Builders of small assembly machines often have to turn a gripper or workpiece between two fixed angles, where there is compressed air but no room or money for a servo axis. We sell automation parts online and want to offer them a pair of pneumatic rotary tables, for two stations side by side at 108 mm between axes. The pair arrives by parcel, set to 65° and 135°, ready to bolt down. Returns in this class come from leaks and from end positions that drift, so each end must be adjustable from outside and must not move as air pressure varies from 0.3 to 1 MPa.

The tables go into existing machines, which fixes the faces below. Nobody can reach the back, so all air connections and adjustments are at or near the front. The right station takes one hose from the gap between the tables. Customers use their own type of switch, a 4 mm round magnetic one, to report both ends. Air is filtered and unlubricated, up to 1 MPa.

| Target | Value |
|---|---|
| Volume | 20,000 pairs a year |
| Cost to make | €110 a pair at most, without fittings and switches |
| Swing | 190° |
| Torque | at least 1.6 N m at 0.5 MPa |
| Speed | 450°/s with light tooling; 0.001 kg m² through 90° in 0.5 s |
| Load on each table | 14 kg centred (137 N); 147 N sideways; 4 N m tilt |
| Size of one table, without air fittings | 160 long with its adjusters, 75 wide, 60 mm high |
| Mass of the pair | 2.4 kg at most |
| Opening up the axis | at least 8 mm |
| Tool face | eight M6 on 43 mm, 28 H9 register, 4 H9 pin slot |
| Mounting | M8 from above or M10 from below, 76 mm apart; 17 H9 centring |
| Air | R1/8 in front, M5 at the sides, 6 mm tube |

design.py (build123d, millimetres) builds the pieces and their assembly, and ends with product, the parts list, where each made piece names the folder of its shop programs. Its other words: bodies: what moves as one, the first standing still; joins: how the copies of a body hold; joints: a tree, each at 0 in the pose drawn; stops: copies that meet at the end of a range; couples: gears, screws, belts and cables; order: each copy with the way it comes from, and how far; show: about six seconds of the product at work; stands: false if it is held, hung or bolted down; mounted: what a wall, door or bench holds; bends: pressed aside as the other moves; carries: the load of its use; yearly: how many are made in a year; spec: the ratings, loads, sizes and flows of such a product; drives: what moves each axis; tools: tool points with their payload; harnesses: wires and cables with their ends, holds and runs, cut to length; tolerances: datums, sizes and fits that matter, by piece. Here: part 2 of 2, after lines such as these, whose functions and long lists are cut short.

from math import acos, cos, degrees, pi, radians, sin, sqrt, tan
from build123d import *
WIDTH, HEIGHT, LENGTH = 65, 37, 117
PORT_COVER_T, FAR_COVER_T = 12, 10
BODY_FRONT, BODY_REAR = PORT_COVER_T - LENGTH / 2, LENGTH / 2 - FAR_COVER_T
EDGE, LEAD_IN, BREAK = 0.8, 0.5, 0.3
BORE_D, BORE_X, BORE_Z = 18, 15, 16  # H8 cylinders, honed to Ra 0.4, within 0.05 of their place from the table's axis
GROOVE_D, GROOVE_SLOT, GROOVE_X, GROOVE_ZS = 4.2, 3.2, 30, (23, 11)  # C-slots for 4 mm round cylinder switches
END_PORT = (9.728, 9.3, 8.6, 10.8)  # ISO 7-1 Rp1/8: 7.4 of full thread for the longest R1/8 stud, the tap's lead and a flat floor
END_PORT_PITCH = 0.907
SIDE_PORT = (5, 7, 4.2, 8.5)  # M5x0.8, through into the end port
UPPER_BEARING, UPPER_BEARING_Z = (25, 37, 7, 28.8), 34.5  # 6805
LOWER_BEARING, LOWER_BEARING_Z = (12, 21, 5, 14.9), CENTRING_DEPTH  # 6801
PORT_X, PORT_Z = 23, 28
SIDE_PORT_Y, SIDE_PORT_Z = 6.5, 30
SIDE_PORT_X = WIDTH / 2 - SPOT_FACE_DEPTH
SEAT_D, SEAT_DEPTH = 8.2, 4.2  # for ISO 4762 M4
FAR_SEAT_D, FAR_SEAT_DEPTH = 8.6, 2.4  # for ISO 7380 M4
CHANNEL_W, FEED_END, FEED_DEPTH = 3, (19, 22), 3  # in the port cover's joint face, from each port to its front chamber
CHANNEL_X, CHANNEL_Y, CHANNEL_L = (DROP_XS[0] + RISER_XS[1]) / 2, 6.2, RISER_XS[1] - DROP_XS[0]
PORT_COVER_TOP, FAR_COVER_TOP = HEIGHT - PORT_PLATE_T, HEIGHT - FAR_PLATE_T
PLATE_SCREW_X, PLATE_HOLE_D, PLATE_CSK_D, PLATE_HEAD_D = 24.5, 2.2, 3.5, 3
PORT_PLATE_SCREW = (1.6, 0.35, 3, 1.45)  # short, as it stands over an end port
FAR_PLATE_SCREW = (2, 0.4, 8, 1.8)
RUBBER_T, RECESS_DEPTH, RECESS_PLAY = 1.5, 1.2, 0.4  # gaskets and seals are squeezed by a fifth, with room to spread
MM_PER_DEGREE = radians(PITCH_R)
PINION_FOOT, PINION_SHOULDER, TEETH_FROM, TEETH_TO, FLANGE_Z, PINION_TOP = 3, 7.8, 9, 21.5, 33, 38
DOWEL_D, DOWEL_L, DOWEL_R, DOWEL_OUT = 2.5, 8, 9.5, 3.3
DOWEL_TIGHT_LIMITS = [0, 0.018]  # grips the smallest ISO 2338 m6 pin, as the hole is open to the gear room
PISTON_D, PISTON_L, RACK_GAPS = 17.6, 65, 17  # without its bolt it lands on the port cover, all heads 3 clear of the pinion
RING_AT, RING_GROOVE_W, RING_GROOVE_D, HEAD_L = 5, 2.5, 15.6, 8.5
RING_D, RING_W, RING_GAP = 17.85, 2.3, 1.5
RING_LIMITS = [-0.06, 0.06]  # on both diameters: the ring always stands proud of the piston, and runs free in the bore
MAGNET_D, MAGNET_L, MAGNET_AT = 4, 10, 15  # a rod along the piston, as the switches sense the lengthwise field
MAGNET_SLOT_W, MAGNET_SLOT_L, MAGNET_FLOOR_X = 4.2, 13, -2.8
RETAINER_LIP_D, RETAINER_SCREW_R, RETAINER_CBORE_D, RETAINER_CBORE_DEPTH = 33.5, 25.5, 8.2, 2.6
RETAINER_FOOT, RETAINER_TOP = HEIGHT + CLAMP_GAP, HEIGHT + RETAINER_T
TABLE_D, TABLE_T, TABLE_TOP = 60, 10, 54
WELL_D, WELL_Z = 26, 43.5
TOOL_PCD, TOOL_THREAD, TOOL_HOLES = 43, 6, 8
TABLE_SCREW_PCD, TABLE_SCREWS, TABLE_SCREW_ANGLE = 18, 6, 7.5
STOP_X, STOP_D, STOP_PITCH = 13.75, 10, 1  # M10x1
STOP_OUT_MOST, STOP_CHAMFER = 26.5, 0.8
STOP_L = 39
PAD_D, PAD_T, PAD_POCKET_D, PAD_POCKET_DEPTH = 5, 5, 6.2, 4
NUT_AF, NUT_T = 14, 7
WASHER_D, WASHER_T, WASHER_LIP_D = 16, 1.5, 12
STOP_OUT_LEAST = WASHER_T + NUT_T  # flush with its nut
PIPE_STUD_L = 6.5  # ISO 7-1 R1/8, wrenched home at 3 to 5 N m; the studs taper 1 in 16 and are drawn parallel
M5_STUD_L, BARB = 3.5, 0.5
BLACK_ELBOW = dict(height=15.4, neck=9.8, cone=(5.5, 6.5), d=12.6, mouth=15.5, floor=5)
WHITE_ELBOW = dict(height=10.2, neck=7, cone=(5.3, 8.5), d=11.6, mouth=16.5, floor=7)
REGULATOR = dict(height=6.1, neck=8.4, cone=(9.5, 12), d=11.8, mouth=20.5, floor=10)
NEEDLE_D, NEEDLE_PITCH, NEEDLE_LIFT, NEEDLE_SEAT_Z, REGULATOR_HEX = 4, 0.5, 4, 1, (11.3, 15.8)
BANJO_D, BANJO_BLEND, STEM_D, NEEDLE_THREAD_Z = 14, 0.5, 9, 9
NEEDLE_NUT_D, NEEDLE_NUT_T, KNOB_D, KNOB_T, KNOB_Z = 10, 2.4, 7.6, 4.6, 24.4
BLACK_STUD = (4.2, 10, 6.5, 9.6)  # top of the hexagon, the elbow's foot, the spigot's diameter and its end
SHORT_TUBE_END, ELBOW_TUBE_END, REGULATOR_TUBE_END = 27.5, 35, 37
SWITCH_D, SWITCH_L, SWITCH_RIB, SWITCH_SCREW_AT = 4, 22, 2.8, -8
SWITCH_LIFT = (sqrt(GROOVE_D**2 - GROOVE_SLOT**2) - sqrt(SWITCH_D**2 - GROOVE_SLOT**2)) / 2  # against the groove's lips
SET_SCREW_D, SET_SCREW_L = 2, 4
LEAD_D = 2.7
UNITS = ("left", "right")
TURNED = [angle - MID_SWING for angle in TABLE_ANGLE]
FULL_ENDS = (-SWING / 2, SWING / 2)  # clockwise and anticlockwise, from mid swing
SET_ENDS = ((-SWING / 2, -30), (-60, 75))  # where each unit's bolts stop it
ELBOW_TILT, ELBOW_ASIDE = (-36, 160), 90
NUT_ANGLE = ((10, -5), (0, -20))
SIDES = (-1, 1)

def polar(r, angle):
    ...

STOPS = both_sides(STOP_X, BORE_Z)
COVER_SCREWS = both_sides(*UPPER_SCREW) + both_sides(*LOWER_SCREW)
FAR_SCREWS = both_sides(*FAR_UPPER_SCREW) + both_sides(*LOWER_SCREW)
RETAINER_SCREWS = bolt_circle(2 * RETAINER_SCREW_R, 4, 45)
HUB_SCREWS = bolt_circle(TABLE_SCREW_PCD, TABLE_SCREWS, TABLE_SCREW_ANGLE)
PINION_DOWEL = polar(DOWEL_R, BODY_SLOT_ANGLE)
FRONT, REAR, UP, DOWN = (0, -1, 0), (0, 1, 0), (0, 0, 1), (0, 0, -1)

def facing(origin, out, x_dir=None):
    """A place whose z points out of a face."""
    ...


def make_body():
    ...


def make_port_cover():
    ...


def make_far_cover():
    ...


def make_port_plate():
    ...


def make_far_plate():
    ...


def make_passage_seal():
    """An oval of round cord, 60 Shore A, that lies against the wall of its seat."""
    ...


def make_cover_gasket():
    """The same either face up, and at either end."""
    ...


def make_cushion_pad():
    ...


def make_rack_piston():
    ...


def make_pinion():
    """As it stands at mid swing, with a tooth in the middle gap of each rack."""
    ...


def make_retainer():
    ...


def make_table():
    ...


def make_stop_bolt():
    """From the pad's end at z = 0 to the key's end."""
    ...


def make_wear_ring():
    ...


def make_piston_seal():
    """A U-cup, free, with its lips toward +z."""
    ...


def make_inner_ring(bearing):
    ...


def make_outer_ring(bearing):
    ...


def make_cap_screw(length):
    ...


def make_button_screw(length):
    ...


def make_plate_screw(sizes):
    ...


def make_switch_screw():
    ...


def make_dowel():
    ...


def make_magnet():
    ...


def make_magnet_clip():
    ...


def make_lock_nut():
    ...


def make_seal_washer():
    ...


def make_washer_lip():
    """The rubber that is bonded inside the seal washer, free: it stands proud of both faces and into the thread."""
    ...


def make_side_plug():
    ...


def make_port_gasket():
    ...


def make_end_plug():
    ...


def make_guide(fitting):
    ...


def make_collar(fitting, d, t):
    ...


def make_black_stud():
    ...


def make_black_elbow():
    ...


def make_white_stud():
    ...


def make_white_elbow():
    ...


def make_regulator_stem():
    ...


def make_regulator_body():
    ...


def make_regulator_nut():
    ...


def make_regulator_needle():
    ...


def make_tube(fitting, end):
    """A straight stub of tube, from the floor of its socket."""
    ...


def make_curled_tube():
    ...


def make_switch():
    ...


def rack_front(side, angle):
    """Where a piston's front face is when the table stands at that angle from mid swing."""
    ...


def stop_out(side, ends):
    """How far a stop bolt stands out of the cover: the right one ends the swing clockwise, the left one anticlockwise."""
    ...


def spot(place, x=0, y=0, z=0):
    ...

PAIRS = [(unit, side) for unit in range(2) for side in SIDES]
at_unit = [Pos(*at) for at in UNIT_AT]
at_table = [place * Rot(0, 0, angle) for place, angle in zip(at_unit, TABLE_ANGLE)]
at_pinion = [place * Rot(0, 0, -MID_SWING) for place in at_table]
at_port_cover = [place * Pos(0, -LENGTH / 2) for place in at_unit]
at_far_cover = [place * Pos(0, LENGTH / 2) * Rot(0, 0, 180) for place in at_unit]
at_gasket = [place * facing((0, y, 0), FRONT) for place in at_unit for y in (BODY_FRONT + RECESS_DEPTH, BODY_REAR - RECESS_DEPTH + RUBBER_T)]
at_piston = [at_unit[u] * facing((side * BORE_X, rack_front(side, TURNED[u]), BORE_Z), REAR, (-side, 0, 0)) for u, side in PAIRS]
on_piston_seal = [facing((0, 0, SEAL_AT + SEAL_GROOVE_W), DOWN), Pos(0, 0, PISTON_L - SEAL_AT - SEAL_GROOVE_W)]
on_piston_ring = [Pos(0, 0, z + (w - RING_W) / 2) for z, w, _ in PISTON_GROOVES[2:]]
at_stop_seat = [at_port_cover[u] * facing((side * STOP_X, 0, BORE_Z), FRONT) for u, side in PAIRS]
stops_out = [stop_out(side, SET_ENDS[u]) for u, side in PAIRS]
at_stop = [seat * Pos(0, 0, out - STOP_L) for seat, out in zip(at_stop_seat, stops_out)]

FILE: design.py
at_end_port = [at_port_cover[u] * facing((side * PORT_X, 0, PORT_Z), FRONT) for u, side in PAIRS]
at_side_port = [at_port_cover[u] * facing((side * SIDE_PORT_X, SIDE_PORT_Y, SIDE_PORT_Z), (side, 0, 0), FRONT) for u, side in PAIRS]
at_black_elbow = [place * Rot(0, 0, tilt) for place, tilt in zip(at_end_port, ELBOW_TILT)]
at_white_elbow, at_regulator = at_side_port[2], at_end_port[3]
# The switches lie in the grooves that face the other unit, each over the magnet at one end of the swing
SWITCHES = [(u, side, z, y + MAGNET_AT) for u, side in ((0, 1), (1, -1))
            for z, y in zip(GROOVE_ZS, sorted(rack_front(side, end) for end in SET_ENDS[u]))]
at_switch = [at_unit[u] * facing((side * (GROOVE_X + SWITCH_LIFT), y, z), REAR, (side, 0, 0)) for u, side, z, y in SWITCHES]
SET_SCREW_TOP = SET_SCREW_L - SWITCH_LIFT - sqrt((GROOVE_D / 2) ** 2 - (0.38 * SET_SCREW_D) ** 2)

if __name__ == "__main__":
    body, port_cover, far_cover = make_body(), make_port_cover(), make_far_cover()
    port_plate, far_plate, gasket, passage_seal = make_port_plate(), make_far_plate(), make_cover_gasket(), make_passage_seal()
    piston, piston_seal, wear_ring, magnet, magnet_clip = make_rack_piston(), make_piston_seal(), make_wear_ring(), make_magnet(), make_magnet_clip()
    pinion, retainer, table, dowel = make_pinion(), make_retainer(), make_table(), make_dowel()
    upper_inner, upper_outer = make_inner_ring(UPPER_BEARING), make_outer_ring(UPPER_BEARING)
    lower_inner, lower_outer = make_inner_ring(LOWER_BEARING), make_outer_ring(LOWER_BEARING)
    cover_screw, far_screw, table_screw, retainer_screw = make_cap_screw(16), make_button_screw(16), make_cap_screw(10), make_button_screw(10)
    port_plate_screw, far_plate_screw = make_plate_screw(PORT_PLATE_SCREW), make_plate_screw(FAR_PLATE_SCREW)
    stop_bolt, pad, lock_nut, seal_washer, washer_lip = make_stop_bolt(), make_cushion_pad(), make_lock_nut(), make_seal_washer(), make_washer_lip()
    black_stud, black_elbow, black_guide, blue_collar = make_black_stud(), make_black_elbow(), make_guide(BLACK_ELBOW), make_collar(BLACK_ELBOW, 12.8, 2)
    port_gasket, side_plug, switch, switch_screw = make_port_gasket(), make_side_plug(), make_switch(), make_switch_screw()
    assembly = Compound(children=[
        *[place * body for place in at_unit],  # Body
        *[place * port_cover for place in at_port_cover],  # Port cover
        *[place * far_cover for place in at_far_cover],  # Far cover
        *[place * gasket for place in at_gasket],  # Cover gasket
        *[place * facing((x, SEAT_DEPTH, z), FRONT) * cover_screw for place in at_port_cover for x, z in COVER_SCREWS],  # Cover screw
        *[place * facing((x, FAR_SEAT_DEPTH, z), FRONT) * far_screw for place in at_far_cover for x, z in FAR_SCREWS],  # Far cover screw
        *[place * Pos(0, PORT_COVER_T / 2, PORT_COVER_TOP) * port_plate for place in at_port_cover],  # Port plate
        *[place * Pos(0, FAR_COVER_T / 2, FAR_COVER_TOP) * far_plate for place in at_far_cover],  # Far plate
        *[place * Pos(side * CHANNEL_X, CHANNEL_Y, FAR_COVER_TOP - RECESS_DEPTH / 2) * passage_seal for place in at_far_cover for side in SIDES],  # Passage seal
        *[place * Pos(side * PLATE_SCREW_X, PORT_COVER_T / 2, HEIGHT) * port_plate_screw for place in at_port_cover for side in SIDES],  # Plate screw
        *[place * Pos(side * PLATE_SCREW_X, FAR_COVER_T / 2, HEIGHT) * far_plate_screw for place in at_far_cover for side in SIDES],  # Far plate screw
        *[place * piston for place in at_piston],  # Rack piston
        *[place * end * piston_seal for place in at_piston for end in on_piston_seal],  # Piston seal
        *[place * end * wear_ring for place in at_piston for end in on_piston_ring],  # Wear ring
        *[place * Pos(MAGNET_FLOOR_X - MAGNET_D / 2, 0, MAGNET_AT - MAGNET_L / 2) * magnet for place in at_piston],  # Magnet
        *[place * facing((MAGNET_FLOOR_X - MAGNET_D, 0, MAGNET_AT), (-1, 0, 0)) * magnet_clip for place in at_piston],  # Magnet clip
        *[place * pinion for place in at_pinion],  # Pinion
        *[place * Pos(0, 0, LOWER_BEARING_Z) * lower_inner for place in at_unit],  # Lower bearing inner
        *[place * Pos(0, 0, LOWER_BEARING_Z) * lower_outer for place in at_unit],  # Lower bearing outer
        *[place * Pos(0, 0, UPPER_BEARING_Z) * upper_inner for place in at_unit],  # Upper bearing inner
        *[place * Pos(0, 0, UPPER_BEARING_Z) * upper_outer for place in at_unit],  # Upper bearing outer
        *[place * retainer for place in at_unit],  # Retainer
        *[place * Pos(*at, RETAINER_TOP - RETAINER_CBORE_DEPTH) * retainer_screw for place in at_unit for at in RETAINER_SCREWS],  # Retainer screw
        *[place * table for place in at_table],  # Table
        *[place * Pos(*PINION_DOWEL, PINION_TOP + DOWEL_OUT - DOWEL_L) * dowel for place in at_pinion],  # Dowel
        *[place * Pos(*at, WELL_Z) * table_screw for place in at_table for at in HUB_SCREWS],  # Table screw
        *[place * stop_bolt for place in at_stop],  # Stop bolt
        *[place * Pos(0, 0, PAD_POCKET_DEPTH - PAD_T) * pad for place in at_stop],  # Cushion pad
        *[place * seal_washer for place in at_stop_seat],  # Seal washer
        *[place * washer_lip for place in at_stop_seat],  # Washer lip
        *[place * Pos(0, 0, WASHER_T) * Rot(0, 0, NUT_ANGLE[u][side > 0]) * lock_nut for place, (u, side) in zip(at_stop_seat, PAIRS)],  # Lock nut
        *[place * port_gasket for place in at_side_port],  # Port gasket
        *[at_side_port[k] * side_plug for k in (0, 1, 3)],  # Side plug
        at_end_port[2] * make_end_plug(),  # End plug-1
        *[place * black_stud for place in at_end_port[:2]],  # Black stud
        *[place * black_elbow for place in at_black_elbow],  # Black elbow
        *[place * black_guide for place in at_black_elbow],  # Black guide
        *[place * blue_collar for place in at_black_elbow],  # Blue collar
        at_black_elbow[0] * make_tube(BLACK_ELBOW, SHORT_TUBE_END),  # Short tube-1
        at_black_elbow[1] * make_curled_tube(),  # Curled tube-1
        at_white_elbow * make_white_stud(),  # White stud-1
        at_white_elbow * make_white_elbow(),  # White elbow-1
        at_white_elbow * make_guide(WHITE_ELBOW),  # White guide-1
        at_white_elbow * make_collar(WHITE_ELBOW, 10.4, 1.3),  # White collar-1
        at_white_elbow * make_tube(WHITE_ELBOW, ELBOW_TUBE_END),  # Elbow tube-1
        at_regulator * make_regulator_stem(),  # Regulator stem-1
        at_regulator * make_regulator_body(),  # Regulator body-1
        at_regulator * make_guide(REGULATOR),  # Regulator guide-1
        at_regulator * make_collar(REGULATOR, 10.4, 1.3),  # Regulator collar-1
        at_regulator * make_regulator_nut(),  # Regulator nut-1
        at_regulator * make_regulator_needle(),  # Regulator needle-1
        at_regulator * make_tube(REGULATOR, REGULATOR_TUBE_END),  # Regulator tube-1
        *[place * switch for place in at_switch],  # Switch
        *[place * facing((SET_SCREW_TOP, 0, SWITCH_SCREW_AT), (1, 0, 0)) * switch_screw for place in at_switch],  # Switch screw
    ])


def copies(name, owner, each=1):
    """The copies of a piece that belong to one unit, cover or piston."""
    return [f"{name}-{owner * each + k + 1}" for k in range(each)]


def made(name, material, finish, **more):
    return {name: {"folder": name.lower().replace(" ", "_"), "material": material, "finish": finish, **more}}


def bought(what, material, finish, *threads, **more):
    return {"bought": what, "material": material, "finish": finish, **({"threads": list(threads)} if threads else {}), **more}


def thread(male, d, pitch, z0, z1):
    return {"male": male, "d": d, "pitch": pitch, "from": [0, 0, z0], "to": [0, 0, z1]}


def put(what, way, travel):
    return {"put": what, "from": list(way), "travel": travel}


def plate_screw(sizes, head):
    d, pitch, length, _ = sizes
    return bought(f"thread-forming countersunk screw M{d}x{length}, cross recess, {head} head", "stainless steel 304", "stainless steel",
                  thread(True, d, -pitch, (d - PLATE_CSK_D) / 2, -length))


PIPE_THREAD = thread(True, END_PORT[0], END_PORT_PITCH, 0, -PIPE_STUD_L)
M5_THREAD = thread(True, SIDE_PORT[0], 0.8, 0, -M5_STUD_L)
BLACK = "push-in swivel elbow PL6-01, R1/8 with thread sealant, 6 mm tube, 1 MPa"
WHITE = "push-in elbow KQ2L06-M5, 6 mm tube, 1 MPa"
THROTTLE = "meter-out flow regulator AS2201F-01-06, R1/8 with thread sealant, 6 mm tube, 1 MPa"
PASSIVATED = "#8e8169 trivalent passivation"
BONDED = "bonded thread seal washer M10, steel and NBR, 16 x 1.5"
TUBE = bought("polyurethane air tube 6 x 4, 1 MPa, cut to length", "TPU", "clear")

pieces = {
    **made("Body", "aluminium 6063-T6", "aluminium"),
    **made("Port cover", "aluminium A380", "nickel", threads=[
        {"male": False, "d": STOP_D, "pitch": STOP_PITCH, "from": [x, 0, z], "to": [x, PORT_COVER_T, z]} for x, z in STOPS]),
    **made("Far cover", "aluminium A380", "nickel"),
    **made("Port plate", "aluminium 5052-H32", PASSIVATED),
    **made("Far plate", "mild steel S235", PASSIVATED),
    **made("Passage seal", "rubber NBR", "black rubber"),
    **made("Cover gasket", "rubber NBR", "black rubber"),
    **made("Cushion pad", "rubber NBR", "black rubber"),
    **made("Rack piston", "stainless steel 303", "stainless steel"),
    **made("Wear ring", "acetal (POM)", "white plastic", flexible=True),
    **made("Pinion", "alloy steel 42CrMo4", "blackened steel"),
    **made("Retainer", "aluminium 6061-T6", "aluminium"),
    **made("Table", "aluminium 6061-T6", "aluminium"),
    **made("Stop bolt", "alloy steel 42CrMo4", "zinc steel", threads=[thread(True, STOP_D, STOP_PITCH, 0, STOP_L)]),
    # The M4 screws go in crosswise with removable thread locker: the table's to 1 N m, the retainer's to 0.6 N m
    "Cover screw": {"bought": "ISO4762 M4x16", "finish": "stainless steel"},
    "Far cover screw": {"bought": "ISO7380 M4x16", "finish": "stainless steel"},
    "Table screw": {"bought": "ISO4762 M4x10", "finish": "stainless steel"},
    "Retainer screw": {"bought": "ISO7380 M4x10"},
    "Switch screw": {"bought": "ISO4026 M2x4"},
    "Plate screw": plate_screw(PORT_PLATE_SCREW, "ISO 7046"),
    "Far plate screw": plate_screw(FAR_PLATE_SCREW, "small JCIS 10-70"),
    "Dowel": {"bought": "ISO2338 2.5x8"},
    "Magnet": {"bought": "MAGNET 4x10"},
    "Magnet clip": bought("push-in self-locking retaining clip for an 8 mm bore, ZJ 8", "spring steel", "blackened steel", flexible=True),
    "Piston seal": bought("pneumatic U-cup piston seal 18 x 13 x 2.3, NBR", "rubber NBR", "black rubber"),
    "Lower bearing inner": {"bought": "BEARING 6801"},
    "Lower bearing outer": {"bought": "BEARING 6801"},
    "Upper bearing inner": {"bought": "BEARING 6805"},
    "Upper bearing outer": {"bought": "BEARING 6805"},
    "Seal washer": bought(BONDED, "mild steel S235", "zinc steel"),
    "Washer lip": bought(BONDED, "rubber NBR", "black rubber"),
    "Lock nut": bought("small hexagon nut M10x1, 14 across flats, 7 high", "mild steel S235", "zinc steel", thread(False, STOP_D, STOP_PITCH, 0, NUT_T)),
    "Port gasket": bought("sealing washer for M5 fittings, NBR, M-5G2", "rubber NBR", "black rubber"),
    "Side plug": bought("low-head hexagon port plug M5", "brass C360", "nickel", M5_THREAD),
    "End plug": bought("hexagon socket pipe plug R1/8 with thread sealant", "mild steel S235", "zinc steel", PIPE_THREAD),
    "Black stud": bought(BLACK, "brass C360", "nickel", PIPE_THREAD),
    "Black elbow": bought(BLACK, "PBT-GF30", "#26282b plastic"),
    "Black guide": bought(BLACK, "brass C360", "nickel"),
    "Blue collar": bought(BLACK, "acetal (POM)", "#1558c0 plastic"),
    "White stud": bought(WHITE, "brass C360", "nickel", M5_THREAD),
    "White elbow": bought(WHITE, "PBT-GF30", "#d8d3c2 plastic"),
    "White guide": bought(WHITE, "brass C360", "nickel"),
    "White collar": bought(WHITE, "acetal (POM)", "#d8d3c2 plastic"),
    "Regulator stem": bought(THROTTLE, "brass C360", "nickel", PIPE_THREAD, thread(False, NEEDLE_D, NEEDLE_PITCH, NEEDLE_THREAD_Z, REGULATOR_HEX[1])),
    "Regulator body": bought(THROTTLE, "PBT-GF30", "#d8d3c2 plastic"),
    "Regulator guide": bought(THROTTLE, "brass C360", "nickel"),
    "Regulator collar": bought(THROTTLE, "acetal (POM)", "#d8d3c2 plastic"),
    "Regulator nut": bought(THROTTLE, "brass C360", "nickel", thread(False, NEEDLE_D, NEEDLE_PITCH, REGULATOR_HEX[1], REGULATOR_HEX[1] + NEEDLE_NUT_T)),
    "Regulator needle": bought(THROTTLE, "brass C360", "nickel", thread(True, NEEDLE_D, NEEDLE_PITCH, NEEDLE_THREAD_Z, KNOB_Z)),
    "Short tube": TUBE, "Curled tube": TUBE, "Elbow tube": TUBE, "Regulator tube": TUBE,
    "Switch": bought("two-wire magnetic cylinder switch for a 4 mm C-slot, 24 V 40 mA, with lead", "PBT-GF30", "dark grey plastic",
                     {"male": False, "d": SET_SCREW_D, "pitch": 0.4, "from": [SWITCH_D / 2, 0, SWITCH_SCREW_AT], "to": [-SWITCH_D / 2, 0, SWITCH_SCREW_AT]}, grams=1),
}

bodies, joins, joints, couples, stops, bends, drives, order = {"frame": []}, [], [], [], [], [], [], []


def backed_out(k, share=1):
    """A stop bolt run out to its end of the full swing, with its nut locked again."""
    turn = share * 360 * (stop_out(PAIRS[k][1], FULL_ENDS) - stops_out[k]) / STOP_PITCH
    return {f"stop {k + 1}": turn, f"lock nut {k + 1}": -turn}


def table_at(u, angle):
    return {f"{UNITS[u]} table": angle - TURNED[u]}


CLEAR_OF_STOPS = ({"elbow swivel": -ELBOW_ASIDE}, {})  # one bolt of the left unit is screwed in behind an elbow

for u, unit in enumerate(UNITS):
    n, axis = u + 1, f"{unit} table"
    ends = [end - TURNED[u] for end in FULL_ENDS]
    first = {**CLEAR_OF_STOPS[u], **backed_out(2 * u), **backed_out(2 * u + 1)}
    bodies[axis] = [f"{name}-{n}" for name in ("Table", "Pinion", "Dowel", "Lower bearing inner", "Upper bearing inner")] + copies("Table screw", u, TABLE_SCREWS)
    joints.append({"name": axis, "type": "hinge", "on": "frame", "moves": axis, "at": spot(at_unit[u], z=HEIGHT), "axis": UP, "range": ends, "after": first})
    # Two 18 mm pistons on an 8 mm pitch radius at 90%: rated at 0.5 MPa, peak at 1 MPa; 90 degrees in 0.2 s.
    drives.append({"joint": axis, "by": [f"Body-{n}", f"Rack piston-{2 * n}"], "rated": 1.84, "peak": 3.7, "speed": 450, "brake": False})
    joins.append([f"Dowel-{n}", f"Pinion-{n}", "press"])
    joins += [[f"Lower bearing outer-{n}", f"Body-{n}", "press"], [f"Upper bearing inner-{n}", f"Pinion-{n}", "press"]]
    order += [put([f"Body-{n}"], UP, 10), put([f"Lower bearing outer-{n}", f"Lower bearing inner-{n}"], UP, 40)]

    for k, side in enumerate(SIDES, 2 * u):
        m = k + 1
        rack, stop, nut = f"rack {m}", f"stop {m}", f"lock nut {m}"
        # A bolt works between its least and its greatest projection; with the air off it screws right out, for a new pad or washer
        turns_in, turns_out, turns_off = (360 * (out - stops_out[k]) / STOP_PITCH for out in (STOP_OUT_LEAST, STOP_OUT_MOST, STOP_L + STOP_D))
        nut_off = 360 * (stops_out[k] - WASHER_T) / STOP_PITCH
        clear = {**CLEAR_OF_STOPS[u], **backed_out(k - side)}
        seals, rings = copies("Piston seal", k, 2), copies("Wear ring", k, 2)
        bodies[rack] = [f"Rack piston-{m}", f"Magnet-{m}", f"Magnet clip-{m}", *seals, *rings]
        bodies[stop], bodies[nut] = [f"Stop bolt-{m}", f"Cushion pad-{m}"], [f"Lock nut-{m}"]
        joints += [
            {"name": rack, "type": "slide", "on": "frame", "moves": rack, "at": spot(at_piston[k], z=PISTON_L / 2), "axis": REAR,
             "range": sorted(side * MM_PER_DEGREE * end for end in ends)},
            {"name": stop, "type": "screw", "on": "frame", "moves": stop, "at": spot(at_stop_seat[k]), "axis": FRONT, "pitch": STOP_PITCH,
             "range": [turns_in, turns_off], "comes_out": True, "after": {**clear, axis: ends[side > 0], nut: -turns_in},
             "holds_by": [f"Lock nut-{m}", f"Seal washer-{m}"]},
            {"name": nut, "type": "screw", "on": stop, "moves": nut, "at": spot(at_stop_seat[k], z=WASHER_T), "axis": FRONT, "pitch": STOP_PITCH,
             "range": [-turns_out, nut_off], "comes_out": True, "after": {**clear, stop: turns_out}}]
        couples.append({"follows": rack, "drive": axis, "ratio": side * MM_PER_DEGREE, "between": [f"Rack piston-{m}", f"Pinion-{n}"]})
        stops.append({"joint": axis, "at": ends[side < 0], "between": [f"Rack piston-{m}", f"Stop bolt-{m}"]})
        bends.append([f"Cushion pad-{m}", f"Rack piston-{m}"])
        joins += [[f"Magnet clip-{m}", f"Rack piston-{m}", "press"], [f"Cushion pad-{m}", f"Stop bolt-{m}", "glue"]]
        # Greased for life: bores, seals and wear rings with lithium soap grease NLGI 2, the teeth with its EP grade
        order += [
            {"group": f"piston {m}", "steps": [
                {"put": [f"Rack piston-{m}"]}, put([f"Magnet-{m}"], (side, 0, 0), 10), put([f"Magnet clip-{m}"], (side, 0, 0), 10),
                put(rings[:1], FRONT, 12), put(rings[1:], REAR, 12), put(seals[:1], FRONT, 8), put(seals[1:], REAR, 8)]},
            put([f"@piston {m}"], REAR, 100)]

    # Timing: a setting bar, screwed to both pistons and laid against the body's far end, holds the racks level and facing each other.
    # The pinion slides down a mandrel that stands in the centring bore, with its dowel toward the body's pin slot
    order += [
        {"group": f"{unit} pinion", "steps": [
            {"put": [f"Pinion-{n}"]}, put([f"Upper bearing outer-{n}", f"Upper bearing inner-{n}"], UP, 15), put([f"Dowel-{n}"], UP, 10)]},
        put([f"@{unit} pinion"], UP, 40),
        put([f"Retainer-{n}"], UP, 15), put(copies("Retainer screw", u, 4), UP, 20),
        put([f"Table-{n}"], UP, 15), put(copies("Table screw", u, TABLE_SCREWS), UP, 25)]

    for k, name, out, screws, small_screws in ((2 * u + 1, "Far", REAR, "Far cover screw", "Far plate screw"), (2 * u, "Port", FRONT, "Cover screw", "Plate screw")):
        seals = [put(copies("Passage seal", u, 2), UP, 6)] if name == "Far" else []
        group = f"{unit} {name.lower()} cover"
        order += [
            {"group": group, "steps": [{"put": [f"{name} cover-{n}"]}, *seals, put([f"{name} plate-{n}"], UP, 6), put(copies(small_screws, u, 2), UP, 10)]},
            put(copies("Cover gasket", k), out, 6), put([f"@{group}"], out, 20), put(copies(screws, u, 4), out, 25)]

    for m in (2 * u + 1, 2 * u + 2):
        order += [
            {"group": f"stop bolt {m}", "steps": [{"put": [f"Stop bolt-{m}"]}, put([f"Cushion pad-{m}"], REAR, 6)]}, put([f"@stop bolt {m}"], FRONT, 40),
            put([f"Seal washer-{m}", f"Washer lip-{m}"], FRONT, 30), put([f"Lock nut-{m}"], FRONT, 30),
            {"group": f"switch {m}", "steps": [{"put": [f"Switch-{m}"]}, put([f"Switch screw-{m}"], (SWITCHES[m - 1][1], 0, 0), 6)]},
            put([f"@switch {m}"], FRONT, 70)]

bodies["elbow swivel"] = ["Black elbow-1", "Black guide-1", "Blue collar-1", "Short tube-1"]
joints += [
    {"name": "elbow swivel", "type": "hinge", "on": "frame", "moves": "elbow swivel", "at": spot(at_end_port[0], z=BLACK_STUD[0]), "axis": FRONT,
     "range": [-ELBOW_ASIDE, 0], "holds_by": ["Black stud-1", "Black elbow-1"]}]
TUBES = [("Short tube-1", "Black elbow-1", "Blue collar-1", polar(1, ELBOW_TILT[0])[0], 0, polar(1, ELBOW_TILT[0])[1]),
         ("Curled tube-1", "Black elbow-2", "Blue collar-2", polar(1, ELBOW_TILT[1])[0], 0, polar(1, ELBOW_TILT[1])[1]),
         ("Elbow tube-1", "White elbow-1", "White collar-1", *FRONT), ("Regulator tube-1", "Regulator body-1", "Regulator collar-1", 1, 0, 0)]
joins += [join for tube, socket, collet, *_ in TUBES for join in ([tube, socket, "press"], [tube, collet, "clamp"])]
order += [
    put(["Port gasket-1", "Port gasket-3"], (-1, 0, 0), 6), put(["Port gasket-2", "Port gasket-4"], (1, 0, 0), 6),
    put(["Side plug-1"], (-1, 0, 0), 6), put(["Side plug-2", "Side plug-3"], (1, 0, 0), 6), put(["End plug-1"], FRONT, 30),
    *[put([f"Black stud-{n}", f"Black elbow-{n}", f"Black guide-{n}", f"Blue collar-{n}"], FRONT, 35) for n in (1, 2)],
    put(["White stud-1", "White elbow-1", "White guide-1", "White collar-1"], (-1, 0, 0), 6),
    put([f"Regulator {part}-1" for part in ("stem", "body", "guide", "collar", "nut", "needle")], FRONT, 35),
    *[put([tube], way, 16) for tube, _, _, *way in TUBES]]

# Supplies: air at 0.1 to 1 MPa from a 5/2 valve for each unit, behind the machine's dump valve; 24 V, 40 mA at most, from one
# controller input for each switch. Switches 1 and 4 report the clockwise end, 2 and 3 the anticlockwise end.
LEADS = [  # the sleeve's two ends, the way on from there, and the three free lengths
    ((-19.5, 15, 24), (-14, 28, 27), [(-6, 40, 28), (7, 56, 22), (23, 68, 13)], (36, 14.5, 58)),
    ((-19.3, 35, 11), (-15, 42, 12), [(-4, 53, 14), (5, 61, 13), (19.5, 66.5, 10)], (47.1, 8.3, 44)),
    ((13.5, 8, 24), (11, 29, 25), [(8.5, 42, 22), (3, 49, 17), (-2, 47, 10), (-3, 44, 2)], (26.7, 21.2, 44)),
    ((19.3, 23, 11), (13, 33, 9), [(1, 47, 5), (-8, 60, 4), (-23.5, 81, 4)], (21.6, 12.1, 61.3))]


def toward(a, b):
    return [q - p for p, q in zip(a, b)]


harnesses = [{
    "name": f"Switch lead {k + 1}",
    "ends": {"switch": {"on": f"Switch-{k + 1}", "by": "lead", "at": spot(at_switch[k], z=SWITCH_L / 2), "out": REAR},
             "input": {"by": "open", "at": way[-1], "out": toward(way[-1], way[-2])}},
    "holds": {"marker start": {"at": start, "along": toward(start, end)}, "marker end": {"at": end, "along": toward(start, end)}},
    "runs": [["switch", lengths[0], "marker start"],
             {"via": ["marker start", lengths[1], "marker end"], "cover": "white sleeve"},
             ["marker end", lengths[2], *way[:-1], "input"]],
    "cables": [{"kind": "2x0.15 grey flexible sensor cable", "d": LEAD_D, "from": "switch", "to": "input",
                "cores": [["+24V", "1", "1", "brown", 0.04], [f"END{k + 1}", "2", "2", "blue", 0.04]]}]}
    for k, (start, end, way, lengths) in enumerate(LEADS)]

# Air goes from each tube to the front chamber on its own side, and to the rear chamber on the other
INLETS = [spot(place, fitting["mouth"], 0, fitting["height"]) for place, fitting in
          zip((*at_black_elbow, at_white_elbow, at_regulator), (BLACK_ELBOW, BLACK_ELBOW, WHITE_ELBOW, REGULATOR))]
flows = [{"of": "air", "bar": 10, "in": inlet, "out": spot(at_unit[u], x, y, FEED_END[1] + 1), "bore": 1}
         for inlet, (u, side) in zip(INLETS, PAIRS) for x, y in ((side * BORE_X, BODY_FRONT), (-side * BORE_X, BODY_REAR))]

product = {
    "name": "Twin-rack pneumatic rotary table, 18 mm bores, a pair",
    "yearly": 20000,  # pairs: 40,000 units of a catalogue actuator in a common size
    "pieces": pieces, "bodies": bodies, "joins": joins, "joints": joints, "couples": couples, "stops": stops, "bends": bends,
    "drives": drives, "order": order,
    "tools": [{"on": f"Table-{u + 1}", "at": spot(at_unit[u], z=TABLE_TOP), "payload_kg": 14} for u in range(2)],
    "carries": [{"on": [f"Table-{n}"], "newtons": 137} for n in (1, 2)],
    "stands": False, "mounted": ["Body-1", "Body-2"],
    "show": [
        {"move": {**table_at(0, SET_ENDS[0][0]), **table_at(1, SET_ENDS[1][0])}, "seconds": 0.8},
        {"move": {**table_at(0, SET_ENDS[0][1]), **table_at(1, SET_ENDS[1][1])}, "seconds": 0.9},
        {"move": {**backed_out(2), **backed_out(3)}, "seconds": 0.8},
        {"move": {**table_at(0, SET_ENDS[0][0]), **table_at(1, FULL_ENDS[0])}, "seconds": 1.1},
        {"move": {**table_at(0, SET_ENDS[0][1]), **table_at(1, FULL_ENDS[1])}, "seconds": 1.2},
        {"move": {**table_at(0, TURNED[0]), **table_at(1, TURNED[1])}, "seconds": 0.7},
        {"move": {**backed_out(2, 0), **backed_out(3, 0)}, "seconds": 0.7}],
    "harnesses": harnesses,
    "tolerances": {
        "Wear ring": {"features": [{"at": [-d / 2, 0, RING_W / 2], "size": RING_LIMITS} for d in (RING_GROOVE_D, RING_D)]},
        "Pinion": {"features": [{"at": spot(Pos(*PINION_DOWEL), z=(FLANGE_Z + PINION_TOP) / 2), "size": DOWEL_TIGHT_LIMITS}]}},
    "spec": {
        "grams": 2070,  # two units of 990 g, and an estimated 90 g of fittings and switches
        "flows": flows,
        "loads": [load for n, place in enumerate(at_unit, 1) for load in (
            {"on": f"Table-{n}", "newtons": 147, "way": [1, 0, 0]},
            {"on": f"Table-{n}", "newtons": 137, "way": DOWN, "at": spot(place, TABLE_D / 2 - EDGE, z=TABLE_TOP)},  # 4 N m of tilt
            {"in": f"Body-{n}", "bar": 10})],
        "mates": [["Table-1", f"PCD {TOOL_PCD}"], ["Body-1", "M10"], ["Port cover-1", "G1/8"], ["Port cover-1", "M5"]]},
}
